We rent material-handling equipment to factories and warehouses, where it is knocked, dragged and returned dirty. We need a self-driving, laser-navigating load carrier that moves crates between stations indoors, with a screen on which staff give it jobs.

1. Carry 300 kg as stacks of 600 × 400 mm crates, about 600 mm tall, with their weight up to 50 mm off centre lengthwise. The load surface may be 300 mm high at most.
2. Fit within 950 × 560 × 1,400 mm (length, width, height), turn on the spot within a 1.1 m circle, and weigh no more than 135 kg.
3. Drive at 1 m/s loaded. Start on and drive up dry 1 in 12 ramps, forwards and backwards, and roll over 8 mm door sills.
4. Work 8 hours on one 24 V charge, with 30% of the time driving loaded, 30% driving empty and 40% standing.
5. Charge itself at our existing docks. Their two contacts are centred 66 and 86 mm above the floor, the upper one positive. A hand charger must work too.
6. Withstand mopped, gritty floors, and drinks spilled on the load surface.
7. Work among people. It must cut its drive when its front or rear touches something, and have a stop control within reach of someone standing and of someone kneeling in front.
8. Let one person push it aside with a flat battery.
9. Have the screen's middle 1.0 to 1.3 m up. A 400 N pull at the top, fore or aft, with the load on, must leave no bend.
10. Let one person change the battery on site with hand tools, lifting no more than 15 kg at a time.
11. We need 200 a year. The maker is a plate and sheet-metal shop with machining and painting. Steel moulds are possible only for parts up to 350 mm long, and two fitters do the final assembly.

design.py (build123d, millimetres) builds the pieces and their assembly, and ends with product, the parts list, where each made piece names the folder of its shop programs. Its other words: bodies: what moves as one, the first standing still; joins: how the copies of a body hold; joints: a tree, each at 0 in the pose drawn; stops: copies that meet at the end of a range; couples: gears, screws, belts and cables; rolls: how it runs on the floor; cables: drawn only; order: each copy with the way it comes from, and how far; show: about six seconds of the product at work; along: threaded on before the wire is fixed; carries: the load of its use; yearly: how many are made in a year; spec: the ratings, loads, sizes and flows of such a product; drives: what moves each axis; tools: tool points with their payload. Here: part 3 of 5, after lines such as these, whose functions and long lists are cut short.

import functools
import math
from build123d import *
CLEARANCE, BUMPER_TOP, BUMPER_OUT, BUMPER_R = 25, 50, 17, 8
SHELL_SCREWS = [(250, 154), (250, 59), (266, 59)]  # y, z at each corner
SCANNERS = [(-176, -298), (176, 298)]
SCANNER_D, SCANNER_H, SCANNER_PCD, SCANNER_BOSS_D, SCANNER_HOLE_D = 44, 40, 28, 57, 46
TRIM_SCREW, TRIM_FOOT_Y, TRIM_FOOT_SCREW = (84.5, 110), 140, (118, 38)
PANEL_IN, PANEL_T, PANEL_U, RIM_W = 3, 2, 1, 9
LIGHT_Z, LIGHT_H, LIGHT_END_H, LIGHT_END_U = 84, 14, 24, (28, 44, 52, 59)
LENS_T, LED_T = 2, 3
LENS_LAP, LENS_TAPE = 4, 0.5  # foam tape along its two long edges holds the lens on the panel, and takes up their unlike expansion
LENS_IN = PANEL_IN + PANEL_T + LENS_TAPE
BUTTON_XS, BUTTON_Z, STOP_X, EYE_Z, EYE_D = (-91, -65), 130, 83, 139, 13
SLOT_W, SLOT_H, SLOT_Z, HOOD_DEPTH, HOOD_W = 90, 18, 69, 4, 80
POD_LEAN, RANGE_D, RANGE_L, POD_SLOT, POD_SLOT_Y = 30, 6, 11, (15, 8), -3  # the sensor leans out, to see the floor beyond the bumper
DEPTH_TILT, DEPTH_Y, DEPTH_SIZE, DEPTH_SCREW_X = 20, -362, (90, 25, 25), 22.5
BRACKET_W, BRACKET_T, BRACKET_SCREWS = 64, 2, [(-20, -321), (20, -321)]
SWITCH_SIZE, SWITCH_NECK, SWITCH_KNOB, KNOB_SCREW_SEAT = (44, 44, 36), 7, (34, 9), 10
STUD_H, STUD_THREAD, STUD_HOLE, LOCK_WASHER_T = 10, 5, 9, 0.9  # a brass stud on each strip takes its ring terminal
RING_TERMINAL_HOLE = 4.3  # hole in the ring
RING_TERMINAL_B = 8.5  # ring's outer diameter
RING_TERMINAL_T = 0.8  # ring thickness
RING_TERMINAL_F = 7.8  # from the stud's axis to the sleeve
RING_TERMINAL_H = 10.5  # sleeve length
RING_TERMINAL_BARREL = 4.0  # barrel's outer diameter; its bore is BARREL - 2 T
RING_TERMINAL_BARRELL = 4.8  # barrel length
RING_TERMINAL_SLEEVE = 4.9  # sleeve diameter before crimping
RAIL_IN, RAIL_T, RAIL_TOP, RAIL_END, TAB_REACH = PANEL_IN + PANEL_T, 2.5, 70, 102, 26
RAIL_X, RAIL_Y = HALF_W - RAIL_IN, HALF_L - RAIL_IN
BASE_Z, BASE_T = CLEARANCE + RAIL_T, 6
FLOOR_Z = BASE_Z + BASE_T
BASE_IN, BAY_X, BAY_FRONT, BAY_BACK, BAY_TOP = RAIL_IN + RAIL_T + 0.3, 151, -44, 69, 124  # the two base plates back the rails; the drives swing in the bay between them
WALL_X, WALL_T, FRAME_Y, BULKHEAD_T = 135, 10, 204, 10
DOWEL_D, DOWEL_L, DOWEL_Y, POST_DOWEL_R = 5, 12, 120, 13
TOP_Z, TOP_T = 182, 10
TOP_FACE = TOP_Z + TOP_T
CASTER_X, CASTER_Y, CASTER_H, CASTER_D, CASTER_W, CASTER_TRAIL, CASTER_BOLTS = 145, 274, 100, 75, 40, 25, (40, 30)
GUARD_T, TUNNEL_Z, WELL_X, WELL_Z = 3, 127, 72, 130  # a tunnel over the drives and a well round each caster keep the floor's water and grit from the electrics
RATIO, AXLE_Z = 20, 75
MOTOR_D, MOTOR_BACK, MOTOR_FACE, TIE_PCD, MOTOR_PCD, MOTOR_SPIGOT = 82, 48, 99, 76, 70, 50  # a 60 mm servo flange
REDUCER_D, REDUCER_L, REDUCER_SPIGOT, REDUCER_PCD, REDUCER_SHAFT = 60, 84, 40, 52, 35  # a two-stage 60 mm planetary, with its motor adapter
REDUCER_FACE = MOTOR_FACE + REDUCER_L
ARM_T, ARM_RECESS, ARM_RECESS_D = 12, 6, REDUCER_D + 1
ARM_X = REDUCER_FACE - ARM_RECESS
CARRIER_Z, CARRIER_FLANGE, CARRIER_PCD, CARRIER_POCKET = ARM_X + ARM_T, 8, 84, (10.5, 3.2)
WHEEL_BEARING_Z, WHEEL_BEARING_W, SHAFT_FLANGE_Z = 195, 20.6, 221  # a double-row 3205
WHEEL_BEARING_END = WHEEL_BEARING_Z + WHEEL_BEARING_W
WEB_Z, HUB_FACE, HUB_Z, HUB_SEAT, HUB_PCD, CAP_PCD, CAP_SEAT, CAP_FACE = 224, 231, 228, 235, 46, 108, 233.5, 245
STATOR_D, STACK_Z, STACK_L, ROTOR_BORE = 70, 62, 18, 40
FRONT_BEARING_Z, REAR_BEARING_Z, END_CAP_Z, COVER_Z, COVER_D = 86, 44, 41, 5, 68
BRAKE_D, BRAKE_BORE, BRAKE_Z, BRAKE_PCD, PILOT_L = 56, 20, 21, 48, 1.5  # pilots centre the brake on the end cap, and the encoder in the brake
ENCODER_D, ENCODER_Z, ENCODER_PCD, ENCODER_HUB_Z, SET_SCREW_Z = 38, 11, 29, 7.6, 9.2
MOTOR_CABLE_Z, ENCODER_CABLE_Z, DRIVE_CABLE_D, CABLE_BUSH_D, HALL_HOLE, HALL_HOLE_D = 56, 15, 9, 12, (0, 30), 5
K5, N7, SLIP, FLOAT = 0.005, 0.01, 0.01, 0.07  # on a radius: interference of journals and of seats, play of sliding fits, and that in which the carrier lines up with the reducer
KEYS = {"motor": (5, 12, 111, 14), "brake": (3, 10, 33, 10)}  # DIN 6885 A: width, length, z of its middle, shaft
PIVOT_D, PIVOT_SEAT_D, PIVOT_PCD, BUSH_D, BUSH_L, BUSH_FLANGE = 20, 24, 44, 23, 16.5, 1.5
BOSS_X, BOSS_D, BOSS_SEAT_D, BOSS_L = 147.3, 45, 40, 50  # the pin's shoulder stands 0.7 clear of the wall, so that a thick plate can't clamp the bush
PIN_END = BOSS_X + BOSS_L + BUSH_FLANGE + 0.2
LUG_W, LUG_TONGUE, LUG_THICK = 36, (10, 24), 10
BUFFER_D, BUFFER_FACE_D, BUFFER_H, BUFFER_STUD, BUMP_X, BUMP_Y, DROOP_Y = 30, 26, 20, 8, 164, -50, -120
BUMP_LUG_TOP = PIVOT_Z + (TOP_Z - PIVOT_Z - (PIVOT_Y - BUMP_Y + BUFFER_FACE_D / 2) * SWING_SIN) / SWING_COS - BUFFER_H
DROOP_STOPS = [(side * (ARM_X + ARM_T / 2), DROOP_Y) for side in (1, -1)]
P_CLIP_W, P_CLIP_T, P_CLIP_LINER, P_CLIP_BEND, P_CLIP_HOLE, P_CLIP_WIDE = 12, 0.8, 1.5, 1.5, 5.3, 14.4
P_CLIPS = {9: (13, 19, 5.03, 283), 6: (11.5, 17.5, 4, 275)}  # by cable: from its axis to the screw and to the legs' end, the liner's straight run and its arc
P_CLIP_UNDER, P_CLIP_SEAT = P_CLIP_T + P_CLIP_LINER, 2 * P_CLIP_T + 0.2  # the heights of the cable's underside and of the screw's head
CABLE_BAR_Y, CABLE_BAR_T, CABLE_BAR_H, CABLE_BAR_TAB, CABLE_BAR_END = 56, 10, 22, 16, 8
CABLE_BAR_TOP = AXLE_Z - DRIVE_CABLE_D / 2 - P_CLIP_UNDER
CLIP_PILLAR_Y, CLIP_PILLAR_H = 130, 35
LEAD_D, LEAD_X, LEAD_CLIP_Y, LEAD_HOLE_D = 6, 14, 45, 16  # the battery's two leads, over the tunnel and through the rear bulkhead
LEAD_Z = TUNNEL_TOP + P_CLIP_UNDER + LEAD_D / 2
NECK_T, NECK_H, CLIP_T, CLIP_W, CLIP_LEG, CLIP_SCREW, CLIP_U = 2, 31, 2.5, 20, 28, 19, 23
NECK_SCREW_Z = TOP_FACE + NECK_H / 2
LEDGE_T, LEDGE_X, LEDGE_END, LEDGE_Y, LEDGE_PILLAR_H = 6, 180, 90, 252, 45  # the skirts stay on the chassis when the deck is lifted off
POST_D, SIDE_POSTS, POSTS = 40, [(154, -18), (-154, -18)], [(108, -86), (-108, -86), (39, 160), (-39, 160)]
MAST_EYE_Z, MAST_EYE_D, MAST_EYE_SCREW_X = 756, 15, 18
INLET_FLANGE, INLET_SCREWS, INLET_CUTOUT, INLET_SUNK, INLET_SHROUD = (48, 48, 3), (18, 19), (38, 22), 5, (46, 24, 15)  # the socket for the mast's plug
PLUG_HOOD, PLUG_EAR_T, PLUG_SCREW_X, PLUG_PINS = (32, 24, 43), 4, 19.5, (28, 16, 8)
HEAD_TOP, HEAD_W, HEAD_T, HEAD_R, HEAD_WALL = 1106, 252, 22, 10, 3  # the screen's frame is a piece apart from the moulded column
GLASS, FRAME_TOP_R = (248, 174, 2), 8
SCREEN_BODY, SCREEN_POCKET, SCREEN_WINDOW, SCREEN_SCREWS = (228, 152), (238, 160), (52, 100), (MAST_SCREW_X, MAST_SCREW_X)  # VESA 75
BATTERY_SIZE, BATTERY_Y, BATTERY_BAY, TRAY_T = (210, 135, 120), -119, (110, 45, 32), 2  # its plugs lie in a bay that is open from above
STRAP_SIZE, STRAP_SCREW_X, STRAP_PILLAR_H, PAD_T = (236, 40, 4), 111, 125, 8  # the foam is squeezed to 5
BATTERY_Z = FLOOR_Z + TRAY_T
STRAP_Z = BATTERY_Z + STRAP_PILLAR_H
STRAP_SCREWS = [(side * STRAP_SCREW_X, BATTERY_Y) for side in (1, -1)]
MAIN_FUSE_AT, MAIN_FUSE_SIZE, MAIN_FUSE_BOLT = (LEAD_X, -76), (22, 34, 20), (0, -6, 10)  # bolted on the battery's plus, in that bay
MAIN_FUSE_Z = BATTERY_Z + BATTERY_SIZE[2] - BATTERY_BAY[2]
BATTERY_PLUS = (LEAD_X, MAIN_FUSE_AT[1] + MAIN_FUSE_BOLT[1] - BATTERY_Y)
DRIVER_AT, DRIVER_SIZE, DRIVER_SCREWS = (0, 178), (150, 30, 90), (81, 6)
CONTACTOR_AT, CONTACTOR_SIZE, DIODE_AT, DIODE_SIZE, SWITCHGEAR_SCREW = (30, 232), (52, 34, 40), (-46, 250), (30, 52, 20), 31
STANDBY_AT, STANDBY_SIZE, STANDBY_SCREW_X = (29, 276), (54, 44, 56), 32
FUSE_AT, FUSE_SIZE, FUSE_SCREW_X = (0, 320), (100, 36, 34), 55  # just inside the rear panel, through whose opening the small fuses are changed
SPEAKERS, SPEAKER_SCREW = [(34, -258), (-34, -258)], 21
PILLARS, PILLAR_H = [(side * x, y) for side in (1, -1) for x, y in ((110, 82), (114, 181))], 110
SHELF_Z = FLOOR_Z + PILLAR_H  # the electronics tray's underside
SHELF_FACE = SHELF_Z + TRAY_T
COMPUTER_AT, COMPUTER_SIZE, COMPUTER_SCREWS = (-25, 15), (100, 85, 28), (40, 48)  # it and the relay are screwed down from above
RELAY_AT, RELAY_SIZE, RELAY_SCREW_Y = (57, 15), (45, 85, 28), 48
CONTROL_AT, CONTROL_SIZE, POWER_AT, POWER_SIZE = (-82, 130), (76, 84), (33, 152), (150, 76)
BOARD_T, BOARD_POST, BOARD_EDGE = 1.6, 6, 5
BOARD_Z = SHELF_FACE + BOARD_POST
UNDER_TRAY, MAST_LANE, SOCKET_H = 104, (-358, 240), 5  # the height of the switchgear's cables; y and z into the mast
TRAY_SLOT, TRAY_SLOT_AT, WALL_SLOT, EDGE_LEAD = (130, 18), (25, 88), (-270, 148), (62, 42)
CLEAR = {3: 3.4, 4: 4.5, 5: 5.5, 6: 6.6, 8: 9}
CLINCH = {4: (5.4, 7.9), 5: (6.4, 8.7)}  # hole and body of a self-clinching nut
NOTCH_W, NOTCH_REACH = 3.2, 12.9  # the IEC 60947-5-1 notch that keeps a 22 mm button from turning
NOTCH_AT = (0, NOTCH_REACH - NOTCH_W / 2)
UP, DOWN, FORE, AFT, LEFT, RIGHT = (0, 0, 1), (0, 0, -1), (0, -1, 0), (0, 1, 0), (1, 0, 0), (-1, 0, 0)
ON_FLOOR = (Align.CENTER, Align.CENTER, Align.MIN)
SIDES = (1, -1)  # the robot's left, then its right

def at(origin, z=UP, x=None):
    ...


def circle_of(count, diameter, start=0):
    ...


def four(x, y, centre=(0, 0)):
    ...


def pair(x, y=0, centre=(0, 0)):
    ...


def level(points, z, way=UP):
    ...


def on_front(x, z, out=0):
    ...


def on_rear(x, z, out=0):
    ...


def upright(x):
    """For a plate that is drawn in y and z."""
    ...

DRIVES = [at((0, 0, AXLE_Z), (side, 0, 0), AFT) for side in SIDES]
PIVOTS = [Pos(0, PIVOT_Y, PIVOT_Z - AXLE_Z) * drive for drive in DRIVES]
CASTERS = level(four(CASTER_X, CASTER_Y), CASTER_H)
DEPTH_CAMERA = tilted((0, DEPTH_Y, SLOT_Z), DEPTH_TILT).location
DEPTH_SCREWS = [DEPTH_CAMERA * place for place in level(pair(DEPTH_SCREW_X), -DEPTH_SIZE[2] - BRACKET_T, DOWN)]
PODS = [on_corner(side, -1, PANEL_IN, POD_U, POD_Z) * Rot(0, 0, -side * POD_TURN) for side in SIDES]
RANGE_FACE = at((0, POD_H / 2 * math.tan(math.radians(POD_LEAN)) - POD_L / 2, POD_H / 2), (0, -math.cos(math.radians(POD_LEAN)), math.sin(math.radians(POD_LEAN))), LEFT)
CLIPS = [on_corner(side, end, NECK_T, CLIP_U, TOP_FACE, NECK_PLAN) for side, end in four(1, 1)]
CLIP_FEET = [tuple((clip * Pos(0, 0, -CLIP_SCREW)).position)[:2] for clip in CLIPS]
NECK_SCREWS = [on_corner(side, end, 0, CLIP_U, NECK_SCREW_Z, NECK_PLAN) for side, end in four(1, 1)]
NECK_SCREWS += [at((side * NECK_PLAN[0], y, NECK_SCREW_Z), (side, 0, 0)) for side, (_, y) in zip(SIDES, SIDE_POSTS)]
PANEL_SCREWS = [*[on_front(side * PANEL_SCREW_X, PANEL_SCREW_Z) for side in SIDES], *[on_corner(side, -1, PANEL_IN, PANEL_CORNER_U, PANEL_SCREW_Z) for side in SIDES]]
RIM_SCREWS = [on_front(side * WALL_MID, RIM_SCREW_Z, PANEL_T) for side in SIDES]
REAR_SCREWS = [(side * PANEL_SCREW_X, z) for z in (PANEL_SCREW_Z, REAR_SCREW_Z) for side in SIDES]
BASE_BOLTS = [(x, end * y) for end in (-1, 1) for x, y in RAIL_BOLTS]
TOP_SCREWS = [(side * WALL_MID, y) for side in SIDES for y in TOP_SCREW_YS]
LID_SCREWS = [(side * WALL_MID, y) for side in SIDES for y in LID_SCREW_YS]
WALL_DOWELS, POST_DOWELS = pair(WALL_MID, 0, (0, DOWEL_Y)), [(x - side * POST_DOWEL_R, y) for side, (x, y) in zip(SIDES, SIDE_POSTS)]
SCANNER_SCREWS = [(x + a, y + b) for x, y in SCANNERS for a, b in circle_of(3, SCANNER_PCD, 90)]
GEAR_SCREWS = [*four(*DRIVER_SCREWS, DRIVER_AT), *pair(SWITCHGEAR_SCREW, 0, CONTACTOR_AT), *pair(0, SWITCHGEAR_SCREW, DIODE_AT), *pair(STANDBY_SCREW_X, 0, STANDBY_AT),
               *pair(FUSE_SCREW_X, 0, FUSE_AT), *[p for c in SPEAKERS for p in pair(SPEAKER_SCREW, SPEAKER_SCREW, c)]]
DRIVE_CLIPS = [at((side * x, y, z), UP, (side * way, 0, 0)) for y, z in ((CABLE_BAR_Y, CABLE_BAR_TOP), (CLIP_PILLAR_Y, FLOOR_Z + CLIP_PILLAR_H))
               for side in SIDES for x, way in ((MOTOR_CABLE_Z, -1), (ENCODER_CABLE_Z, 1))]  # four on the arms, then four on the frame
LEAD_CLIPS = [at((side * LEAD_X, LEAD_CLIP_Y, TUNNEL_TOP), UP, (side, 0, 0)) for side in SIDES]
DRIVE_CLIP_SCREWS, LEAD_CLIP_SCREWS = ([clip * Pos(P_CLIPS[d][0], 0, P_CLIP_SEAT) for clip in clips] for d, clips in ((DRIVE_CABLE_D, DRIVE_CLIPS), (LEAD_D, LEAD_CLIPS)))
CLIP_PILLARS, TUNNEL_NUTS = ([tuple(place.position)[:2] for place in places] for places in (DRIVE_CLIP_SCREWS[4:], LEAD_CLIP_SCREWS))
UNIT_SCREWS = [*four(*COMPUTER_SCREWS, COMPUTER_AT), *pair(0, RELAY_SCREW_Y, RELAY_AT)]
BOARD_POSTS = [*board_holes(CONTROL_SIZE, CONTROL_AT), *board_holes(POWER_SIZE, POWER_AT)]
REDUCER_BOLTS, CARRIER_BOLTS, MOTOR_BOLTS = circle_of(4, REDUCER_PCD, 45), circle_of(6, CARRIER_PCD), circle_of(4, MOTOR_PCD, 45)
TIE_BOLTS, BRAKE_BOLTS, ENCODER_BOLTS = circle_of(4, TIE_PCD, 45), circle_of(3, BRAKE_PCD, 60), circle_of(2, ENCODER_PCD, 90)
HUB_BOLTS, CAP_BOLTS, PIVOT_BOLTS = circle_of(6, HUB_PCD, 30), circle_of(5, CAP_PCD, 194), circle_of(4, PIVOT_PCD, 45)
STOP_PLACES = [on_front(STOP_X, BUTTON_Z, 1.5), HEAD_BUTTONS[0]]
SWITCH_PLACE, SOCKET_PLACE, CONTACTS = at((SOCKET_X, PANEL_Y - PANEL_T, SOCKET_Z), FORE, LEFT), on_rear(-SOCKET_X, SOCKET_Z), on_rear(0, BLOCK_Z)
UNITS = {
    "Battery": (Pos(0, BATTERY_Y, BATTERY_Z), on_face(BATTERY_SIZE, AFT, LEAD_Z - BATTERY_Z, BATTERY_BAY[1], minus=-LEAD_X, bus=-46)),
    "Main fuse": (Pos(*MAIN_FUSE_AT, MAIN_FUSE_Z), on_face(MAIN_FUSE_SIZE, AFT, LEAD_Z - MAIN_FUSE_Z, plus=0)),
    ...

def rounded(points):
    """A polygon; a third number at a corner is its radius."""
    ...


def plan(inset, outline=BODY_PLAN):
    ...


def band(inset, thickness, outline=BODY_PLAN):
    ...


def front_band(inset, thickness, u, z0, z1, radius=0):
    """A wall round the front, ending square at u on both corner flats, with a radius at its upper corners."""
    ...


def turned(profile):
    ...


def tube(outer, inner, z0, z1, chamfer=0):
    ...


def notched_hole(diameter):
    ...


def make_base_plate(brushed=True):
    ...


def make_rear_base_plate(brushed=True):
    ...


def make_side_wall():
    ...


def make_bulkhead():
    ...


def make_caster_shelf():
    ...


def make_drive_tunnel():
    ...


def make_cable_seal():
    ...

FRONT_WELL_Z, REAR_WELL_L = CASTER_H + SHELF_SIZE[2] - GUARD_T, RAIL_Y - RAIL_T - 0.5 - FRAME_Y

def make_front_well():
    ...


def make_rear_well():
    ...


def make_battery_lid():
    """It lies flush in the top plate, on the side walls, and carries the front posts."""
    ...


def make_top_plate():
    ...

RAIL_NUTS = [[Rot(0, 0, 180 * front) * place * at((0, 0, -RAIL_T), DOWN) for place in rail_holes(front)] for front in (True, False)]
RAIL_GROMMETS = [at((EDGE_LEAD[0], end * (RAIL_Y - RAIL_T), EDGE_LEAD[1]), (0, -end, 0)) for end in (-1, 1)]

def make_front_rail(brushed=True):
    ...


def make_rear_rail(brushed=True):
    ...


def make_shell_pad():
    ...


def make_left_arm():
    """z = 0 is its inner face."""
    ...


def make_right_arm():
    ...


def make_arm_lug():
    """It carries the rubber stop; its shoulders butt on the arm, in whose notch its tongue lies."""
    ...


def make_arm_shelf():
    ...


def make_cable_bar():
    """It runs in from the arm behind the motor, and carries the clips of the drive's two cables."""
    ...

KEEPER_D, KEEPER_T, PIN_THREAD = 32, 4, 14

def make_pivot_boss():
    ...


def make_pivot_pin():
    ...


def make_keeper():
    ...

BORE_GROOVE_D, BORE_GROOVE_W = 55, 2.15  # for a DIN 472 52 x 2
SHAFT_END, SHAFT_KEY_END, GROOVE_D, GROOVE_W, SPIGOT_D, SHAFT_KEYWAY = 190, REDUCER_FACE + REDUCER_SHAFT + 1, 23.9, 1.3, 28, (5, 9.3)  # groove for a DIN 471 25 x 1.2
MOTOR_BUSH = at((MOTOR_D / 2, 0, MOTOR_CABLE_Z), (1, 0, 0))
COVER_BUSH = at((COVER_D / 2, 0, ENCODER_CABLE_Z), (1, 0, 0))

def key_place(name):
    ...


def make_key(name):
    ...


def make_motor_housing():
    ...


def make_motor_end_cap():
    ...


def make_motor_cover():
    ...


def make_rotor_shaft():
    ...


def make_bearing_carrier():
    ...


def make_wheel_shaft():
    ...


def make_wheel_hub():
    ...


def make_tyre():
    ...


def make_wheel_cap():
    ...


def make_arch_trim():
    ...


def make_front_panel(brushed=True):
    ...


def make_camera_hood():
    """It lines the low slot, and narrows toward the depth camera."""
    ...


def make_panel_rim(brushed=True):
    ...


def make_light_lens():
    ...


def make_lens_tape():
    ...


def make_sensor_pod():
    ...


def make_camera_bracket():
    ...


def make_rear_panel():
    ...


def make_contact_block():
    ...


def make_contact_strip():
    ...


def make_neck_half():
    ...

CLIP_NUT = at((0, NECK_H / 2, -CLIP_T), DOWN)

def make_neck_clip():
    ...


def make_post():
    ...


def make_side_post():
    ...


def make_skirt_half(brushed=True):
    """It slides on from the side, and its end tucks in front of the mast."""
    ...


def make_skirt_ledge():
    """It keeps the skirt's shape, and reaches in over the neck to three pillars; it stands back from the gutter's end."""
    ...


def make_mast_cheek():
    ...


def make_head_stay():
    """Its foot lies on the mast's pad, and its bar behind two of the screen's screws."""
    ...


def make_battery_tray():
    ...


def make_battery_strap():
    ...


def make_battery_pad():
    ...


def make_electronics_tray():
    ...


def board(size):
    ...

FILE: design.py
def make_control_board():
    return board(CONTROL_SIZE)


def make_power_board():
    return board(POWER_SIZE)


# ---- Bought parts, to their sizes ----
def screw(size, length, head):
    with BuildPart() as fastener:
        add(turned([(0, -length), (size / 2, -length, size / 10), *head]))
        with BuildSketch(Plane.XY.offset(head[-1][1])):
            RegularPolygon(0.36 * size, 6)
        extrude(amount=-0.4 * size, mode=Mode.SUBTRACT)
    return fastener.part


@functools.cache
def cap_screw(size, length):  # ISO 4762
    r = {3: 5.5, 4: 7, 5: 8.5, 6: 10, 8: 13}[size] / 2
    return screw(size, length, [(size / 2, 0), (r, 0), (r, size, size / 12), (0, size)])


@functools.cache
def button_screw(size, length):  # ISO 7380
    r, h = 0.95 * size, 0.55 * size
    return screw(size, length, [(size / 2, 0), (r, 0), (r, 0.15 * h), (0.8 * r, 0.62 * h), (0.45 * r, h), (0, h)])


@functools.cache
def sunk_screw(size, length):  # ISO 10642
    return screw(size, length, [(size / 2, -0.62 * size), (1.12 * size, 0), (0, 0)])


def hexagon(flats, height, thread):
    with BuildPart() as nut:
        with BuildSketch():
            RegularPolygon(flats / 2, 6, major_radius=False)
            Circle(thread / 2, mode=Mode.SUBTRACT)
        extrude(amount=height)
    return nut.part


def make_lock_nut():  # ISO 10511 M3
    with BuildPart() as nut:
        add(hexagon(5.5, 2.4, 3))
        add(tube(5.2, 3, 0, 4))
    return nut.part


def make_clinch_nut(size):
    hole, body = CLINCH[size]
    return turned([(size / 2, -0.9), (hole / 2, -0.9), (hole / 2, 0), (body / 2, 0), (body / 2, 2), (size / 2, 2)])


def bearing(bore, outside, width, split_at):
    """A sealed ball bearing as its inner ring, and its outer ring with the row of balls."""
    def ring(seat, r):
        return turned([(seat, 0, 0.4), (r, 0), (r, 0.35 * width), (r - 0.15 * width, width / 2), (r, 0.65 * width), (r, width), (seat, width, 0.4)])
    return ring(bore / 2, split_at / 2), ring(outside / 2, split_at / 2 + 0.1)


def make_bush():
    return turned([(PIVOT_D / 2, -BUSH_FLANGE), (15, -BUSH_FLANGE), (15, 0), (BUSH_D / 2 + 0.02, 0), (BUSH_D / 2 + 0.02, BUSH_L - BUSH_FLANGE, 0.5), (PIVOT_D / 2, BUSH_L - BUSH_FLANGE)])


def make_rubber_stop():
    return turned([(0, -BUFFER_STUD), (4, -BUFFER_STUD), (4, 0), (BUFFER_D / 2, 0), (BUFFER_D / 2, BUFFER_H, (BUFFER_D - BUFFER_FACE_D) / 2), (0, BUFFER_H)])


def split_ring(outer, inner, z0, z1, gap):
    with BuildPart() as ring:
        add(tube(outer, inner, z0, z1))
        with Locations((outer / 2, 0, z0)):
            Box(outer, gap, 8, mode=Mode.SUBTRACT)
    return ring.part


def make_stator():
    top = STACK_Z + STACK_L
    return turned([(25.5, STACK_Z - 5), (33, STACK_Z - 5, 1), (33, STACK_Z), (STATOR_D / 2, STACK_Z), (STATOR_D / 2, top), (33, top), (33, top + 5, 1), (25.5, top + 5)])


def make_brake_body():
    with BuildPart() as brake:
        bore, outside = BRAKE_BORE / 2, BRAKE_D / 2
        add(turned([(bore, BRAKE_Z, 0.3), (outside, BRAKE_Z, 0.5), (outside, END_CAP_Z, 0.3), (bore, END_CAP_Z), (bore, 38), (20.5, 38), (20.5, 33), (bore, 33)]))
        with Locations(*level(BRAKE_BOLTS, BRAKE_Z)):
            Hole(CLEAR[3] / 2, 30)
        with Locations(*level(ENCODER_BOLTS, BRAKE_Z)):
            Hole(3 / 2, 8)
    return brake.part


def keyed_bore(part, name, z0, z1):
    width, _, _, shaft = KEYS[name]
    with BuildPart() as hub:
        add(part)
        with BuildSketch(Plane.XY.offset(z0)):
            Circle(shaft / 2)
            Rectangle(shaft / 2 + 0.4 * width + 0.2, width, align=(Align.MIN, Align.CENTER))
        extrude(amount=z1 - z0, mode=Mode.SUBTRACT)
    return hub.part


def make_brake_disc():
    return keyed_bore(turned([(0, 27), (9, 27), (9, 33.1), (20, 33.1), (20, 37.9), (9, 37.9), (9, 39), (0, 39)]), "brake", 27, 39)


def make_encoder_body():
    with BuildPart() as encoder:
        pilot, outside = BRAKE_BORE / 2 - SLIP, ENCODER_D / 2
        add(turned([(6.5, ENCODER_Z), (outside, ENCODER_Z, 0.5), (outside, BRAKE_Z), (pilot, BRAKE_Z), (pilot, BRAKE_Z + PILOT_L, 0.3), (6.5, BRAKE_Z + PILOT_L), (6.5, 17), (11.5, 17), (11.5, 15), (6.5, 15)]))
        with Locations(*level(ENCODER_BOLTS, BRAKE_Z)):
            Hole(CLEAR[3] / 2, 12)
    return encoder.part


SET_SCREW = at((6.99, 0, SET_SCREW_Z), (1, 0, 0))


def make_encoder_disc():
    with BuildPart() as disc:
        add(turned([(4, ENCODER_HUB_Z), (7, ENCODER_HUB_Z), (7, ENCODER_Z - 0.2), (6, ENCODER_Z - 0.2), (6, 15.3), (11, 15.3), (11, 16.7), (6, 16.7), (6, BRAKE_Z + 1), (4, BRAKE_Z + 1)]))  # its hub stops on the shaft's shoulder
        with Locations(SET_SCREW):
            Hole(2 / 2, 4)
    return disc.part


def make_reducer_case():
    body, spigot, flange = REDUCER_D / 2, REDUCER_SPIGOT / 2 - SLIP, MOTOR_FACE + 8
    with BuildPart() as case:
        add(turned([(MOTOR_SPIGOT / 2, MOTOR_FACE), (MOTOR_D / 2, MOTOR_FACE), (MOTOR_D / 2, flange), (body, flange), (body, REDUCER_FACE, 0.5), (spigot, REDUCER_FACE), (spigot, REDUCER_FACE + 3, 0.5),
                    (8.55, REDUCER_FACE + 3), (8.55, 170), (25, 170), (25, 110), (12.05, 110), (12.05, MOTOR_FACE + 3.5), (MOTOR_SPIGOT / 2, MOTOR_FACE + 3.5)]))
        with Locations(*level(MOTOR_BOLTS, MOTOR_FACE)):
            Hole(CLEAR[5] / 2, 9)
        with Locations(*level(REDUCER_BOLTS, REDUCER_FACE)):
            Hole(5 / 2, 12)
    return case.part


def make_reducer_input():
    return keyed_bore(turned([(0, 103), (12, 103), (12, 110.1), (17, 110.1), (17, 140), (0, 140)]), "motor", 103, 121)


def make_reducer_output():
    end = REDUCER_FACE + REDUCER_SHAFT
    with BuildPart() as output:
        add(turned([(0, 140.5), (20, 140.5), (20, 169.9), (8.5, 169.9), (8.5, REDUCER_FACE + 4), (7, REDUCER_FACE + 4), (7, end, 0.5), (0, end)]))
        with BuildSketch(Plane((4, 0, end - 15), UP, (1, 0, 0))):  # its DIN 6885 key
            SlotOverall(25, 5)
        extrude(amount=5)
    return output.part


def make_cable_bush():
    return sleeve_grommet(DRIVE_CABLE_D, CABLE_BUSH_D, 5.5, 14)


def sleeve_grommet(bore, hole, length, flange):
    """Its flange stands on z = 0; its neck is 0.4 larger than the hole."""
    return turned([(bore / 2, -length), (hole / 2 + 0.2, -length, 0.5), (hole / 2 + 0.2, 0), (flange / 2, 0), (flange / 2, 2, 0.5), (bore / 2, 2)])

def p_clip_band(d):
    """The cable runs along y; the screw stands toward +x."""
    screw_x, end = P_CLIPS[d][:2]
    loop, bend = d / 2 + P_CLIP_LINER + P_CLIP_T / 2, P_CLIP_BEND + P_CLIP_T / 2
    centre, upper = loop + P_CLIP_T / 2, P_CLIP_SEAT - P_CLIP_T / 2
    fall = math.degrees(math.asin((centre - upper - bend) / (loop + bend)))
    heel = (loop + bend) * math.cos(math.radians(fall))
    with BuildPart() as clip:
        with BuildLine(Plane.XZ) as path:
            Line((end, P_CLIP_T / 2), (0, P_CLIP_T / 2))
            CenterArc((0, centre), loop, -90, -270 - fall)
            CenterArc((heel, upper + bend), bend, 180 - fall, 90 + fall)
            Line((heel, upper), (end, upper))
        with BuildSketch(Plane((end, 0, P_CLIP_T / 2), AFT, RIGHT)):
            Rectangle(P_CLIP_W, P_CLIP_T)
        sweep(path=path.line)
        with Locations((screw_x, 0)):
            Cylinder(P_CLIP_HOLE / 2, 10, mode=Mode.SUBTRACT)
        fillet(clip.edges().filter_by(Axis.Z).group_by(Axis.X)[-1], 0.4 * P_CLIP_W)
    return clip.part


def p_clip_liner(d):
    run, arc = P_CLIPS[d][2:]
    with BuildPart() as liner:
        with BuildSketch(Plane.YZ) as channel:  # it grips the band's edges
            with Locations((0, (P_CLIP_UNDER - 0.8) / 2)):
                Rectangle(P_CLIP_WIDE, P_CLIP_UNDER + 0.8)
            with Locations((0, P_CLIP_T / 2)):
                Rectangle(P_CLIP_W + 0.1, P_CLIP_T + 0.1, mode=Mode.SUBTRACT)
            with Locations((0, -0.5)):
                Rectangle(P_CLIP_W - 4, 1.2, mode=Mode.SUBTRACT)
        extrude(amount=run)
        revolve(channel.sketch, Axis((0, 0, P_CLIP_UNDER + d / 2), AFT), arc)
        split(bisect_by=Plane.XY)  # the screw presses the lips flat
    return liner.part


def keyed(width, depth):
    """A plug's outline, with one corner cut off."""
    return rounded([(-width / 2, -depth / 2), (width / 2, -depth / 2), (width / 2, depth / 2 - 2.5), (width / 2 - 2.5, depth / 2), (-width / 2, depth / 2)])


def make_mast_socket():
    width, depth, length = PLUG_PINS
    with BuildPart() as socket:
        for *size, height in (INLET_FLANGE, INLET_SHROUD, (INLET_CUTOUT[0] - 1, INLET_CUTOUT[1] - 1, -INLET_SUNK)):
            with BuildSketch():
                RectangleRounded(*size, 4)
            extrude(amount=height)
        extrude(Pos(0, 0, INLET_SHROUD[2]) * keyed(width + 0.4, depth + 0.4), -length - 0.5, mode=Mode.SUBTRACT)
        with Locations(*four(*INLET_SCREWS)):
            Hole(CLEAR[4] / 2)
        with Locations(*level(pair(PLUG_SCREW_X), INLET_SHROUD[2])):
            Hole(3 / 2, 8)
    return socket.part


def make_mast_plug():
    """Its cables leave the hood toward the mast."""
    with BuildPart() as plug:
        for *size, height in (PLUG_HOOD, (*INLET_SHROUD[:2], PLUG_EAR_T)):
            with BuildSketch():
                RectangleRounded(*size, 2)
            extrude(amount=height)
        extrude(keyed(*PLUG_PINS[:2]), -PLUG_PINS[2])
        with Locations(*pair(PLUG_SCREW_X)):
            Hole(CLEAR[3] / 2)
    return plug.part


def make_edge_guard():
    length, width = TRAY_SLOT
    with BuildPart() as guard:
        for more, height in ((6, 1.5), (0, -TRAY_T - 1)):
            with BuildSketch():
                SlotOverall(length + more, width + more)
                SlotOverall(length - 3, width - 3, mode=Mode.SUBTRACT)
            extrude(amount=height)
    return guard.part


CASTER_AXLE = at((0, CASTER_TRAIL, CASTER_D / 2 - CASTER_H), (1, 0, 0))


def make_caster_plate():
    with BuildPart() as plate:
        with BuildSketch():
            RectangleRounded(100, 80, 8)
            with Locations(*four(*CASTER_BOLTS)):
                Circle(CLEAR[8] / 2, mode=Mode.SUBTRACT)
        extrude(amount=-4)
        add(turned([(0, -4), (32, -4), (30, -8.9), (8, -8.9), (8, -18.1), (14, -18.1), (13, -21), (0, -21)]))
    return plate.part


def make_caster_fork():
    axle_z, cheek = CASTER_D / 2 - CASTER_H, CASTER_W / 2 + 6
    with BuildPart() as fork:
        with BuildSketch(Plane.YZ):
            add(rounded([(-26, -14), (26, -14), (CASTER_TRAIL + 12, axle_z - 12, 9), (CASTER_TRAIL - 8, axle_z - 12, 9)]))
        extrude(amount=cheek, both=True)
        with Locations((0, 0, -18)):
            Box(CASTER_W + 4, 120, 80, align=(Align.CENTER, Align.CENTER, Align.MAX), mode=Mode.SUBTRACT)
        add(turned([(0, -9), (31, -9), (33, -14), (0, -14)]))
        Cylinder(8.1, 40, mode=Mode.SUBTRACT)
        with Locations(CASTER_AXLE):
            Cylinder(5, 2 * cheek)
            with Locations((0, 0, cheek + 2), (0, 0, -cheek - 2)):
                Cylinder(8, 4)
    return fork.part


def make_caster_wheel():
    tread = CASTER_W / 2
    half = [(5.05, tread + 1.8), (11, tread + 1.8), (11, tread - 5), (28, tread - 5), (29, tread), (CASTER_D / 2, tread, 3)]
    return turned([(r, side * z, *edge) for side in SIDES for r, z, *edge in half[::side]])


def make_bumper():
    with BuildPart() as edge:
        with BuildSketch(Plane.XY.offset(CLEARANCE)):
            add(band(-BUMPER_OUT, BUMPER_OUT + RAIL_IN))
            with Locations((0, TRIM_FOOT_Y + 0.5)):
                Rectangle(600, 300, align=(Align.CENTER, Align.MIN), mode=Mode.INTERSECT)
        extrude(amount=BUMPER_TOP - CLEARANCE)
        face = plan(-BUMPER_OUT + 1).faces()[0]
        fillet([e for e in edge.edges() if abs(e.center().Z - (CLEARANCE + BUMPER_TOP) / 2) > 1 and not face.is_inside((e.center().X, e.center().Y, 0))], BUMPER_R)
    return edge.part


def unit(size, radius=3, threads=(), lugs=(), thread=4, name=None):
    """A box that stands on z = 0, with tapped holes in its underside or with screw lugs, and with its keyed sockets."""
    with BuildPart() as box:
        with BuildSketch():
            RectangleRounded(*size[:2], radius)
        extrude(amount=size[2])
        if lugs:
            with BuildSketch():
                RectangleRounded(*[max(2 * max(lug[k] for lug in lugs) + 11, size[k] - 2 * radius) for k in (0, 1)], 2)
                with Locations(*lugs):
                    Circle(CLEAR[4] / 2, mode=Mode.SUBTRACT)
            extrude(amount=2)
        if threads:
            with Locations(*threads):
                Hole(thread / 2, 8)
        for outline in sockets(name) if name else ():
            extrude(outline, SOCKET_H)
    return box.part


def sockets(name):
    return [place * keyed(10, 9) for place in UNITS[name][1].values()]


def make_battery():
    width, depth, height = BATTERY_BAY
    with BuildPart() as battery:
        add(unit(BATTERY_SIZE, 6))
        with Locations((0, BATTERY_SIZE[1] / 2, BATTERY_SIZE[2])):
            Box(width, 2 * depth, 2 * height, mode=Mode.SUBTRACT)
        for outline in sockets("Battery"):
            extrude(outline, SOCKET_H)
        with BuildSketch(Plane.XY.offset(BATTERY_SIZE[2])):  # the well round its folded handle
            with Locations((0, -27)):
                RectangleRounded(136, 66, 6)
            with Locations((0, -16)):
                RectangleRounded(120, 52, 10, mode=Mode.SUBTRACT)
                RectangleRounded(100, 32, 4)
        extrude(amount=-10, mode=Mode.SUBTRACT)
        with Locations((*BATTERY_PLUS, MAIN_FUSE_Z - BATTERY_Z)):
            Hole(6 / 2, 12)
    return battery.part


def make_main_fuse():
    """Its bolt lies in a well that a finger doesn't enter."""
    x, y, seat = MAIN_FUSE_BOLT
    with BuildPart() as fuse:
        add(unit(MAIN_FUSE_SIZE, name="Main fuse"))
        with Locations((x, y, MAIN_FUSE_SIZE[2])):
            CounterBoreHole(CLEAR[6] / 2, 11 / 2, MAIN_FUSE_SIZE[2] - seat)
    return fuse.part


def make_main_switch_body():
    """It stands on the back of the panel; its neck, and the nose beside it, go through."""
    with BuildPart() as body:
        add(unit(SWITCH_SIZE, threads=[(0, 0)], thread=3, name="Main switch"))
        add(tube(22, 10, -SWITCH_NECK, 0))
        with Locations(NOTCH_AT):
            add(tube(NOTCH_W - 0.4, 0, 0.2 - PANEL_T, 0))
    return body.part


def make_main_switch_knob():
    diameter, height = SWITCH_KNOB
    with BuildPart() as knob:
        add(tube(9.9, 0, -SWITCH_NECK - 1, 0))
        add(tube(diameter, 0, -SWITCH_NECK - 3, -SWITCH_NECK - 0.2, 0.5))
        with BuildSketch(Plane.XY.offset(-SWITCH_NECK - 3)):
            SlotOverall(diameter - 2, 9, rotation=90)
        extrude(amount=3 - height)
        with Locations(at((0, 0, -SWITCH_NECK - height), DOWN)):
            CounterBoreHole(CLEAR[3] / 2, 3, SWITCH_NECK + height - KNOB_SCREW_SEAT)  # it is screwed on the spindle after the nut
    return knob.part


def make_speaker():
    with BuildPart() as speaker:
        with BuildSketch():
            RectangleRounded(53, 53, 5)
            with Locations(*four(SPEAKER_SCREW, SPEAKER_SCREW)):
                Circle(CLEAR[4] / 2, mode=Mode.SUBTRACT)
        extrude(amount=2)
        add(turned([(0, 2), (24, 2), (16, 12), (16, 22), (0, 22)]))
        Cone(22, 8, 7, align=ON_FLOOR, mode=Mode.SUBTRACT)
    return speaker.part


def hexagon_standoff(size, flats, height, stud, depth):
    with BuildPart() as pillar:
        with BuildSketch():
            RegularPolygon(flats / 2, 6, major_radius=False)
        extrude(amount=height)
        add(tube(size, 0, -stud, 0))
        with Locations((0, 0, height)):
            Hole(size / 2, depth)
    return pillar.part


def make_ring_terminal_terminal():
    with BuildPart() as terminal:
        with BuildSketch():
            Circle(RING_TERMINAL_B / 2)
            with Locations((RING_TERMINAL_F / 2 - 0.1, 0)):
                Rectangle(RING_TERMINAL_F - 0.2, 0.85 * RING_TERMINAL_BARREL)  # the neck, which runs into the barrel
            Circle(RING_TERMINAL_HOLE / 2, mode=Mode.SUBTRACT)
        extrude(amount=RING_TERMINAL_T)
        with BuildSketch(Plane.YZ.offset(RING_TERMINAL_F - 0.8)):
            with Locations((0, RING_TERMINAL_BARREL / 2)):
                Circle(RING_TERMINAL_BARREL / 2)
                Circle(RING_TERMINAL_BARREL / 2 - RING_TERMINAL_T, mode=Mode.SUBTRACT)
        extrude(amount=RING_TERMINAL_BARRELL)
    return terminal.part


def make_ring_terminal_sleeve():
    with BuildPart() as sleeve:
        with BuildSketch(Plane.YZ.offset(RING_TERMINAL_F)):
            with Locations((0, RING_TERMINAL_BARREL / 2)):
                Circle(RING_TERMINAL_SLEEVE / 2)
                Circle(RING_TERMINAL_BARREL / 2 + 0.03, mode=Mode.SUBTRACT)
        extrude(amount=RING_TERMINAL_H)
        fillet(sleeve.edges().filter_by(GeomType.CIRCLE).group_by(Axis.X)[-1].sort_by(SortBy.RADIUS)[-1], 0.2)
    return sleeve.part


def make_scanner():
    with BuildPart() as scanner:
        add(turned([(0, 0), (SCANNER_D / 2, 0), (SCANNER_D / 2, 9), (20.5, 10), (20, SCANNER_H - 8), (SCANNER_D / 2, SCANNER_H - 7), (SCANNER_D / 2, SCANNER_H, 2), (0, SCANNER_H)]))
        with Locations(*circle_of(3, SCANNER_PCD, 90)):
            Hole(3 / 2, 8)
    return scanner.part


def make_depth_camera():
    with BuildPart() as camera:
        with BuildSketch():
            RectangleRounded(*DEPTH_SIZE[:2], 8)
        extrude(amount=-DEPTH_SIZE[2])
        with Locations((-30, 0), (-12, 0), (12, 0), (30, 0)):
            Hole(5, 1.5)
        with Locations(*level(pair(DEPTH_SCREW_X), -DEPTH_SIZE[2])):
            Hole(3 / 2, 8)
    return camera.part


def make_mast_camera():
    with BuildPart() as camera:  # it stands on the mast's rear wall
        add(unit((50, 26, 24), threads=pair(MAST_EYE_SCREW_X), thread=3))
        add(turned([(0, 24), (8, 24), (8, 47), (5, 47), (4, 45), (0, 46)]))
    return camera.part


def make_eye():
    return turned([(0, -22), (EYE_D / 2 - 0.5, -22), (EYE_D / 2 - 0.5, 0), (EYE_D / 2 + 0.5, 0), (EYE_D / 2 + 0.5, 1, 0.4), (4, 1), (3, -1), (0, -0.5)])


def make_screen():
    with BuildPart() as screen:
        with BuildSketch():
            RectangleRounded(*GLASS[:2], HEAD_R - 2)
        extrude(amount=-GLASS[2])
        with BuildSketch(Plane.XY.offset(-GLASS[2])):
            RectangleRounded(*SCREEN_BODY, 3)
        extrude(amount=GLASS[2] + HEAD_WALL - HEAD_T)
        with Locations(*level(four(*SCREEN_SCREWS), HEAD_WALL - HEAD_T)):
            Hole(4 / 2, 8)
    return screen.part


def panel_barrel(thread, collar, height, depth):
    """The fixed part of a panel switch or socket: its collar stands on z = 0."""
    return turned([(0, -depth), (thread / 2 - 1, -depth), (thread / 2 - 1, -12), (thread / 2, -12), (thread / 2, 0), (collar / 2, 0), (collar / 2, height, min(height / 3, 1)),
                   (thread / 2 - 2, height), (thread / 2 - 2, -2), (0, -2)])


def button_barrel(height):
    """A 22 mm button's body, with the nose that lies in the panel's notch."""
    with BuildPart() as barrel:
        add(panel_barrel(22, 26, height, 34))
        with Locations(NOTCH_AT):
            add(tube(NOTCH_W - 0.4, 0, -2.5, 0))
    return barrel.part


def make_stop_disc():
    with BuildPart() as disc:
        with BuildSketch():
            Circle(20)
            add(notched_hole(22.3), mode=Mode.SUBTRACT)
        extrude(amount=1.5)
    return disc.part


def panel_knob(thread, diameter, low, top, radius):
    with BuildPart() as knob:
        with BuildSketch(Plane.XZ):
            add(rounded([(0, -2), (thread / 2 - 2.05, -2), (thread / 2 - 2.05, low), (diameter / 2, low, 0.5), (diameter / 2, top, radius), (0, top)]))
        revolve(axis=Axis.Z)
    return knob.part


def make_green_knob():
    with BuildPart() as knob:
        with BuildSketch(Plane.XZ):
            with BuildLine():
                Polyline((0, 24), (0, -2), (8.95, -2), (8.95, 13.5), (12, 13.5), (12, 17), (19, 17), (19, 19))
                RadiusArc((19, 19), (0, 24), -39)
            make_face()
        revolve(axis=Axis.Z)
    return knob.part


def panel_nut(thread):
    return hexagon(thread + 3, -3, thread)


def make_ring_nut():
    """A tube key, no wider than the nut, takes the slots in its end."""
    with BuildPart() as nut:
        add(tube(28, 22, -6, 0))
        with Locations((0, 0, -6)):
            Box(30, 3, 4, mode=Mode.SUBTRACT)
            Box(3, 30, 4, mode=Mode.SUBTRACT)
    return nut.part


def block(size):
    with BuildPart() as box:
        Box(*size, align=ON_FLOOR)
    return box.part


def on_drives(*places):
    return [drive * place for drive in DRIVES for place in places]


def along_axle(*zs):
    return on_drives(*[Pos(0, 0, z) for z in zs])


if __name__ == "__main__":
    wall, bulkhead, caster_shelf, pad = make_side_wall(), make_bulkhead(), make_caster_shelf(), make_shell_pad()
    front_well, rear_well, seal, ledge = make_front_well(), make_rear_well(), make_cable_seal(), make_skirt_ledge()
    boss, pin, keeper, bush, rubber_stop = make_pivot_boss(), make_pivot_pin(), make_keeper(), make_bush(), make_rubber_stop()
    housing, end_cap, cover, rotor_shaft, stator = make_motor_housing(), make_motor_end_cap(), make_motor_cover(), make_rotor_shaft(), make_stator()
    rotor, hall_board = tube(49.8, ROTOR_BORE, STACK_Z, STACK_Z + STACK_L), tube(64, 51, STACK_Z - 6.6, STACK_Z - 5)
    front_bearing, rear_bearing, wheel_bearing = bearing(15, 32, 9, 20.4), bearing(10, 26, 8, 15.1), bearing(25, 52, WHEEL_BEARING_W, 33.6)
    wave_washer, motor_key, brake_key, cable_bush = tube(25.6, 21.4, -1.3, 0), make_key("motor"), make_key("brake"), make_cable_bush()  # the washer presses 0.3 into its seat
    brake_body, brake_disc, encoder_body, encoder_disc = make_brake_body(), make_brake_disc(), make_encoder_body(), make_encoder_disc()
    reducer_case, reducer_input, reducer_output = make_reducer_case(), make_reducer_input(), make_reducer_output()
    carrier, wheel_shaft, circlip, bore_circlip = make_bearing_carrier(), make_wheel_shaft(), split_ring(30, GROOVE_D, -1.2, 0, 3), split_ring(BORE_GROOVE_D, 45, 0, 2, 7.6)
    arm_lug, arm_shelf, cable_bar, stay, dowel = make_arm_lug(), make_arm_shelf(), make_cable_bar(), make_head_stay(), tube(DOWEL_D, 0, 0, DOWEL_L, 0.5)
    drive_clip, drive_liner, lead_clip, lead_liner = p_clip_band(DRIVE_CABLE_D), p_clip_liner(DRIVE_CABLE_D), p_clip_band(LEAD_D), p_clip_liner(LEAD_D)
    clip_pillar, ledge_pillar = hexagon_standoff(5, 10, CLIP_PILLAR_H, BASE_T, 12), hexagon_standoff(8, 13, LEDGE_PILLAR_H, TOP_T, 14)
    tunnel_nut, lead_grommet = make_clinch_nut(5), sleeve_grommet(LEAD_D, LEAD_HOLE_D, BULKHEAD_T, 20)
    stud, lock_washer = hexagon_standoff(4, 7, STUD_H, STUD_THREAD, 8), split_ring(7.6, 4.1, 0, LOCK_WASHER_T, 0.3)
    ring_terminal, terminal_sleeve = make_ring_terminal_terminal(), make_ring_terminal_sleeve()
    pillar, strap_pillar = hexagon_standoff(5, 10, PILLAR_H, BASE_T, 12), hexagon_standoff(5, 10, STRAP_PILLAR_H, BASE_T + TRAY_T, 12)
    hub, tyre, wheel_cap = make_wheel_hub(), make_tyre(), make_wheel_cap()
    caster_plate, caster_fork, caster_wheel = make_caster_plate(), make_caster_fork(), make_caster_wheel()
    trim, bumper, pod, strip, neck, clip = make_arch_trim(), make_bumper(), make_sensor_pod(), make_contact_strip(), make_neck_half(), make_neck_clip()
    post, side_post, skirt, cheek, scanner = make_post(), make_side_post(), make_skirt_half(), make_mast_cheek(), make_scanner()
    speaker, range_sensor, antenna, lock_nut, clinch_nut = make_speaker(), tube(RANGE_D, 0, -RANGE_L, 0), block((18, 70, 1)), make_lock_nut(), make_clinch_nut(4)
    standoff, small_insert = tube(4.2, 3, 0, TRAY_T + BOARD_POST), tube(4, 3, -4, 0)
    stop_body, stop_head, ring_nut, big_nut = button_barrel(5), panel_knob(22, 28, 6, 20, 4), make_ring_nut(), panel_nut(22)
    button_body, button_cap, small_nut = panel_barrel(16, 18, 1.5, 26), tube(11.9, 0, -2, 1.8), panel_nut(16)
    lens_tape = make_lens_tape()
    turned_over, turned_round = Rot(0, 180, 0), Rot(0, 0, 180)
    assembly = Compound(children=[
        Pos(0, 0, BASE_Z) * make_base_plate(),  # Base plate-1
        Pos(0, 0, BASE_Z) * make_rear_base_plate(),  # Rear base plate-1
        *[upright(x) * wall for x in (WALL_X, -WALL_X - WALL_T)],  # Side wall
        *[at((0, y, 0), FORE, (1, 0, 0)) * bulkhead for y in (BULKHEAD_T - FRAME_Y, FRAME_Y)],  # Bulkhead
        *[at((x, y, CASTER_H), UP, (x, 0, 0)) * caster_shelf for x, y in pair(CASTER_X, 0, (0, -CASTER_Y))],  # Caster shelf
        Pos(0, 0, 0) * make_drive_tunnel(),  # Drive tunnel-1
        *[place * tunnel_nut for place in level(TUNNEL_NUTS, TUNNEL_Z, DOWN)],  # Tunnel nut
        *[at((0, BAY_BACK + GUARD_T, AXLE_Z), AFT, way) * seal for way in (LEFT, RIGHT)],  # Cable seal
        *[Pos(0, -CASTER_Y) * turn * front_well for turn in (Rot(), turned_round)],  # Front well
        *[Pos(0, FRAME_Y + REAR_WELL_L / 2) * turn * rear_well for turn in (Rot(), turned_round)],  # Rear well
        *[place * Pos(0, 0, -DOWEL_L / 2) * dowel for place in level(WALL_DOWELS, TOP_Z) + level(POST_DOWELS, TOP_FACE)],  # Dowel
        Pos(0, 0, TOP_Z) * make_top_plate(),  # Top plate-1
        *[place * cap_screw(5, 20) for place in level(TOP_SCREWS, TOP_FACE)],  # Top screw
        Pos(0, 0, TOP_Z) * make_battery_lid(),  # Battery lid-1
        *[place * cap_screw(5, 20) for place in level(LID_SCREWS, TOP_FACE)],  # Lid screw
        turned_round * make_front_rail(),  # Front rail-1
        Pos(0, 0, 0) * make_rear_rail(),  # Rear rail-1
        *[place * sunk_screw(4, 8) for place in level(BASE_BOLTS, CLEARANCE + 0.02, DOWN)],  # Rail screw
        *[place * clinch_nut for places in RAIL_NUTS for place in places],  # Rail nut
        *[place * sleeve_grommet(3, 6, RAIL_T, 9) for place in RAIL_GROMMETS],  # Rail grommet
        *[at((side * RAIL_X, end * (SHELL_SCREWS[1][0] + SHELL_SCREWS[2][0]) / 2, SHELL_SCREWS[1][1]), (side, 0, 0), AFT) * pad for side, end in four(1, 1)],  # Shell pad
        upright(ARM_X) * make_left_arm(),  # Left arm-1
        upright(-ARM_X - ARM_T) * make_right_arm(),  # Right arm-1
        *[pivot * Pos(0, 0, BOSS_X) * boss for pivot in PIVOTS],  # Pivot boss
        *[at((side * BUMP_X, BUMP_Y, BUMP_LUG_TOP - LUG_THICK), UP, (side, 0, 0)) * arm_lug for side in SIDES],  # Arm lug
        *[at((x, y, CASTER_H), UP, (x, 0, 0)) * arm_shelf for x, y in pair(CASTER_X, 0, (0, CASTER_Y))],  # Arm shelf
        *[at((0, CABLE_BAR_Y + side * CABLE_BAR_T / 2, CABLE_BAR_TOP - CABLE_BAR_H / 2), (0, -side, 0), (side, 0, 0)) * cable_bar for side in SIDES],  # Cable bar
        *[pivot * place * bush for pivot in PIVOTS for place in (at((0, 0, BOSS_X)), at((0, 0, BOSS_X + BOSS_L), DOWN))],  # Bush
        *[pivot * pin for pivot in PIVOTS],  # Pivot pin
        *[pivot * place * cap_screw(6, 20) for pivot in PIVOTS for place in level(PIVOT_BOLTS, WALL_X - 10, DOWN)],  # Pin screw
        *[pivot * Pos(0, 0, PIN_END) * keeper for pivot in PIVOTS],  # Keeper
        *[pivot * Pos(0, 0, PIN_END + KEEPER_T) * cap_screw(8, 16) for pivot in PIVOTS],  # Keeper screw
        *[place * rubber_stop for place in level(pair(BUMP_X, 0, (0, BUMP_Y)), BUMP_LUG_TOP) + level(DROOP_STOPS, FLOOR_Z)],  # Rubber stop
        *[place * caster_plate for place in CASTERS],  # Caster plate
        *[place * caster_fork for place in CASTERS],  # Caster fork
        *[place * CASTER_AXLE * caster_wheel for place in CASTERS],  # Caster wheel
        *[caster * place * cap_screw(8, 12) for caster in CASTERS for place in level(four(*CASTER_BOLTS), -4, DOWN)],  # Caster screw
        *[drive * housing for drive in DRIVES],  # Motor housing
        *[drive * stator for drive in DRIVES],  # Stator
        *[drive * hall_board for drive in DRIVES],  # Hall board
        *[drive * rotor for drive in DRIVES],  # Rotor
        *[drive * rotor_shaft for drive in DRIVES],  # Rotor shaft
        *[place * front_bearing[0] for place in along_axle(FRONT_BEARING_Z)],  # Front bearing inner
        *[place * front_bearing[1] for place in along_axle(FRONT_BEARING_Z)],  # Front bearing outer
        *[place * rear_bearing[0] for place in along_axle(REAR_BEARING_Z)],  # Rear bearing inner
        *[place * rear_bearing[1] for place in along_axle(REAR_BEARING_Z)],  # Rear bearing outer
        *[place * wave_washer for place in along_axle(REAR_BEARING_Z)],  # Wave washer
        *[drive * end_cap for drive in DRIVES],  # Motor end cap
        *[place * brake_key for place in on_drives(key_place("brake"))],  # Brake key
        *[drive * brake_body for drive in DRIVES],  # Brake body
        *[drive * brake_disc for drive in DRIVES],  # Brake disc
        *[place * cap_screw(3, 30) for place in on_drives(*level(BRAKE_BOLTS, BRAKE_Z, DOWN))],  # Brake screw
        *[drive * encoder_body for drive in DRIVES],  # Encoder body
        *[drive * encoder_disc for drive in DRIVES],  # Encoder disc
        *[place * tube(2, 0, -3, 0, 0.24) for place in on_drives(SET_SCREW)],  # Set screw
        *[place * cap_screw(3, 16) for place in on_drives(*level(ENCODER_BOLTS, ENCODER_Z, DOWN))],  # Encoder screw
        *[drive * cover for drive in DRIVES],  # Motor cover
        *[place * cap_screw(3, 20) for place in on_drives(*level(TIE_BOLTS, END_CAP_Z - 3, DOWN))],  # Cover screw
        *[place * cable_bush for place in on_drives(MOTOR_BUSH, COVER_BUSH)],  # Cable bush
        *[place * motor_key for place in on_drives(key_place("motor"))],  # Motor key
        *[drive * reducer_case for drive in DRIVES],  # Reducer case
        *[drive * reducer_input for drive in DRIVES],  # Reducer input
        *[drive * reducer_output for drive in DRIVES],  # Reducer output
        *[place * cap_screw(5, 16) for place in on_drives(*level(MOTOR_BOLTS, MOTOR_FACE + 8))],  # Motor screw
        *[place * button_screw(5, 16) for place in on_drives(*level(REDUCER_BOLTS, CARRIER_Z))],  # Reducer screw
        *[drive * carrier for drive in DRIVES],  # Bearing carrier
        *[place * wheel_bearing[0] for place in along_axle(WHEEL_BEARING_Z)],  # Wheel bearing inner
        *[place * wheel_bearing[1] for place in along_axle(WHEEL_BEARING_Z)],  # Wheel bearing outer
        *[place * bore_circlip for place in along_axle(WHEEL_BEARING_END)],  # Bore circlip
        *[drive * wheel_shaft for drive in DRIVES],  # Wheel shaft
        *[place * circlip for place in along_axle(WHEEL_BEARING_Z)],  # Circlip
        *[place * cap_screw(6, 20) for place in on_drives(*level(CARRIER_BOLTS, CARRIER_Z + CARRIER_FLANGE))],  # Carrier screw
        *[drive * hub for drive in DRIVES],  # Wheel hub
        *[drive * tyre for drive in DRIVES],  # Tyre
        *[place * cap_screw(6, 14) for place in on_drives(*level(HUB_BOLTS, HUB_SEAT))],  # Hub screw
        *[drive * wheel_cap for drive in DRIVES],  # Wheel cap
        *[place * button_screw(4, 10) for place in on_drives(*level(CAP_BOLTS, CAP_SEAT))],  # Cap screw
        Pos(0, BATTERY_Y, FLOOR_Z) * make_battery_tray(),  # Battery tray-1
        UNITS["Battery"][0] * make_battery(),  # Battery-1
        UNITS["Main fuse"][0] * make_main_fuse(),  # Main fuse-1
        UNITS["Main fuse"][0] * Pos(MAIN_FUSE_BOLT) * cap_screw(6, 20),  # Fuse bolt-1
        *[place * strap_pillar for place in level(STRAP_SCREWS, BATTERY_Z)],  # Strap pillar
        Pos(0, BATTERY_Y, STRAP_Z) * make_battery_strap(),  # Battery strap-1
        Pos(0, BATTERY_Y, STRAP_Z) * make_battery_pad(),  # Battery pad-1
        *[place * cap_screw(5, 12) for place in level(STRAP_SCREWS, STRAP_Z + STRAP_SIZE[2])],  # Strap screw
        UNITS["Servo driver"][0] * unit(DRIVER_SIZE, lugs=four(*DRIVER_SCREWS), name="Servo driver"),  # Servo driver-1
        UNITS["Contactor"][0] * unit(CONTACTOR_SIZE, lugs=pair(SWITCHGEAR_SCREW), name="Contactor"),  # Contactor-1
        UNITS["Charge diodes"][0] * unit(DIODE_SIZE, lugs=pair(0, SWITCHGEAR_SCREW), name="Charge diodes"),  # Charge diodes-1
        UNITS["Standby pack"][0] * unit(STANDBY_SIZE, lugs=pair(STANDBY_SCREW_X), name="Standby pack"),  # Standby pack-1
        UNITS["Fuse block"][0] * unit(FUSE_SIZE, lugs=pair(FUSE_SCREW_X), name="Fuse block"),  # Fuse block-1
        *[place * speaker for place in level(SPEAKERS, FLOOR_Z)],  # Speaker
        *[place * cap_screw(4, 8) for place in level(GEAR_SCREWS + BRACKET_SCREWS, FLOOR_Z + 2)],  # Floor screw

        *[place * pillar for place in level(PILLARS, FLOOR_Z)],  # Pillar
        *[place * clip_pillar for place in level(CLIP_PILLARS, FLOOR_Z)],  # Clip pillar
        *[place * drive_clip for place in DRIVE_CLIPS],  # Drive clip
        *[place * drive_liner for place in DRIVE_CLIPS],  # Drive clip liner
        *[place * lead_clip for place in LEAD_CLIPS],  # Lead clip
        *[place * lead_liner for place in LEAD_CLIPS],  # Lead clip liner
        *[place * button_screw(5, 8) for place in DRIVE_CLIP_SCREWS + LEAD_CLIP_SCREWS],  # Cable clip screw
        *[at((side * LEAD_X, FRAME_Y, LEAD_Z), AFT) * lead_grommet for side in SIDES],  # Lead grommet
        Pos(0, 0, SHELF_Z) * make_electronics_tray(),  # Electronics tray-1
        Pos(*TRAY_SLOT_AT, SHELF_FACE) * make_edge_guard(),  # Edge guard-1
        *[place * cap_screw(5, 10) for place in level(PILLARS, SHELF_FACE)],  # Tray screw
        UNITS["Computer"][0] * unit(COMPUTER_SIZE, 6, lugs=four(*COMPUTER_SCREWS), name="Computer"),  # Computer-1
        UNITS["Safety relay"][0] * unit(RELAY_SIZE, 2, lugs=pair(0, RELAY_SCREW_Y), name="Safety relay"),  # Safety relay-1
        *[place * clinch_nut for place in level(UNIT_SCREWS, SHELF_Z, DOWN)],  # Unit nut
        *[place * button_screw(4, 6) for place in level(UNIT_SCREWS, SHELF_FACE + 2)],  # Unit screw
        *[place * standoff for place in level(BOARD_POSTS, SHELF_Z)],  # Standoff
        Pos(*CONTROL_AT, BOARD_Z) * make_control_board(),  # Control board-1
        Pos(*POWER_AT, BOARD_Z) * make_power_board(),  # Power board-1
        *[place * cap_screw(3, 6) for place in level(BOARD_POSTS, BOARD_Z + BOARD_T)],  # Board screw
        Pos(0, 0, 0) * make_camera_bracket(),  # Camera bracket-1
        DEPTH_CAMERA * make_depth_camera(),  # Depth camera-1
        *[place * cap_screw(3, 6) for place in DEPTH_SCREWS],  # Camera screw
        *[place * scanner for place in level(SCANNERS, TOP_FACE)],  # Laser scanner
        *[place * cap_screw(3, 16) for place in level(SCANNER_SCREWS, TOP_Z, DOWN)],  # Scanner screw
        *[place * post for place in level(POSTS, TOP_FACE)],  # Post
        *[at((x, y, TOP_FACE), UP, (x, 0, 0)) * side_post for x, y in SIDE_POSTS],  # Side post
        *[place * cap_screw(8, 20) for place in level(SIDE_POSTS + POSTS, TOP_Z, DOWN)],  # Post screw
        *[place * clip for place in CLIPS],  # Neck clip
        *[place * CLIP_NUT * clinch_nut for place in CLIPS],  # Clip nut
        *[place * cap_screw(4, 10) for place in level(CLIP_FEET, TOP_FACE + CLIP_T)],  # Clip screw
        *[Pos(0, 0, NECK_SCREW_Z) * turn * neck for turn in (Rot(), turned_over)],  # Neck half
        *[place * button_screw(4, 8) for place in NECK_SCREWS],  # Neck screw
        Pos(0, 0, 0) * make_front_panel(),  # Front panel-1
        Pos(0, 0, 0) * make_panel_rim(),  # Panel rim-1
        Pos(0, 0, 0) * front_band(LENS_IN + LENS_T, LED_T, LIGHT_END_U[0] - 1, LIGHT_Z - 3, LIGHT_Z + LIGHT_END_H + 3),  # LED strip-1
        Pos(0, 0, 0) * make_light_lens(),  # Light lens-1
        *[Pos(0, 0, z) * lens_tape for z in (LIGHT_Z - LENS_LAP, LIGHT_Z + LIGHT_END_H)],  # Lens tape
        on_front(0, SLOT_Z, -PANEL_T) * make_camera_hood(),  # Camera hood-1
        *[place * pod for place in PODS],  # Sensor pod
        *[place * RANGE_FACE * range_sensor for place in PODS],  # Range sensor
        on_front(0, EYE_Z) * make_eye(),  # Front camera-1
        on_front(0, EYE_Z, -PANEL_T) * panel_nut(12),  # Front camera nut-1
        *[on_front(x, BUTTON_Z) * button_body for x in BUTTON_XS],  # Button body
        *[on_front(x, BUTTON_Z) * button_cap for x in BUTTON_XS],  # Button cap
        *[on_front(x, BUTTON_Z, -PANEL_T) * small_nut for x in BUTTON_XS],  # Button nut
        on_front(STOP_X, BUTTON_Z) * make_stop_disc(),  # Stop disc-1
        *[place * stop_body for place in STOP_PLACES],  # Stop body
        *[place * stop_head for place in STOP_PLACES],  # Stop head
        *[place * ring_nut for place in (on_front(STOP_X, BUTTON_Z, -PANEL_T), STOP_PLACES[1] * Pos(0, 0, -HEAD_WALL))],  # Stop nut
        *[place * button_screw(4, 8) for place in PANEL_SCREWS + [on_rear(x, z) for x, z in REAR_SCREWS]],  # Panel screw
        *[place * button_screw(3, 10) for place in RIM_SCREWS],  # Rim screw
        on_rear(0, 0, -PANEL_T) * make_rear_panel(),  # Rear panel-1
        CONTACTS * make_contact_block(),  # Contact block-1
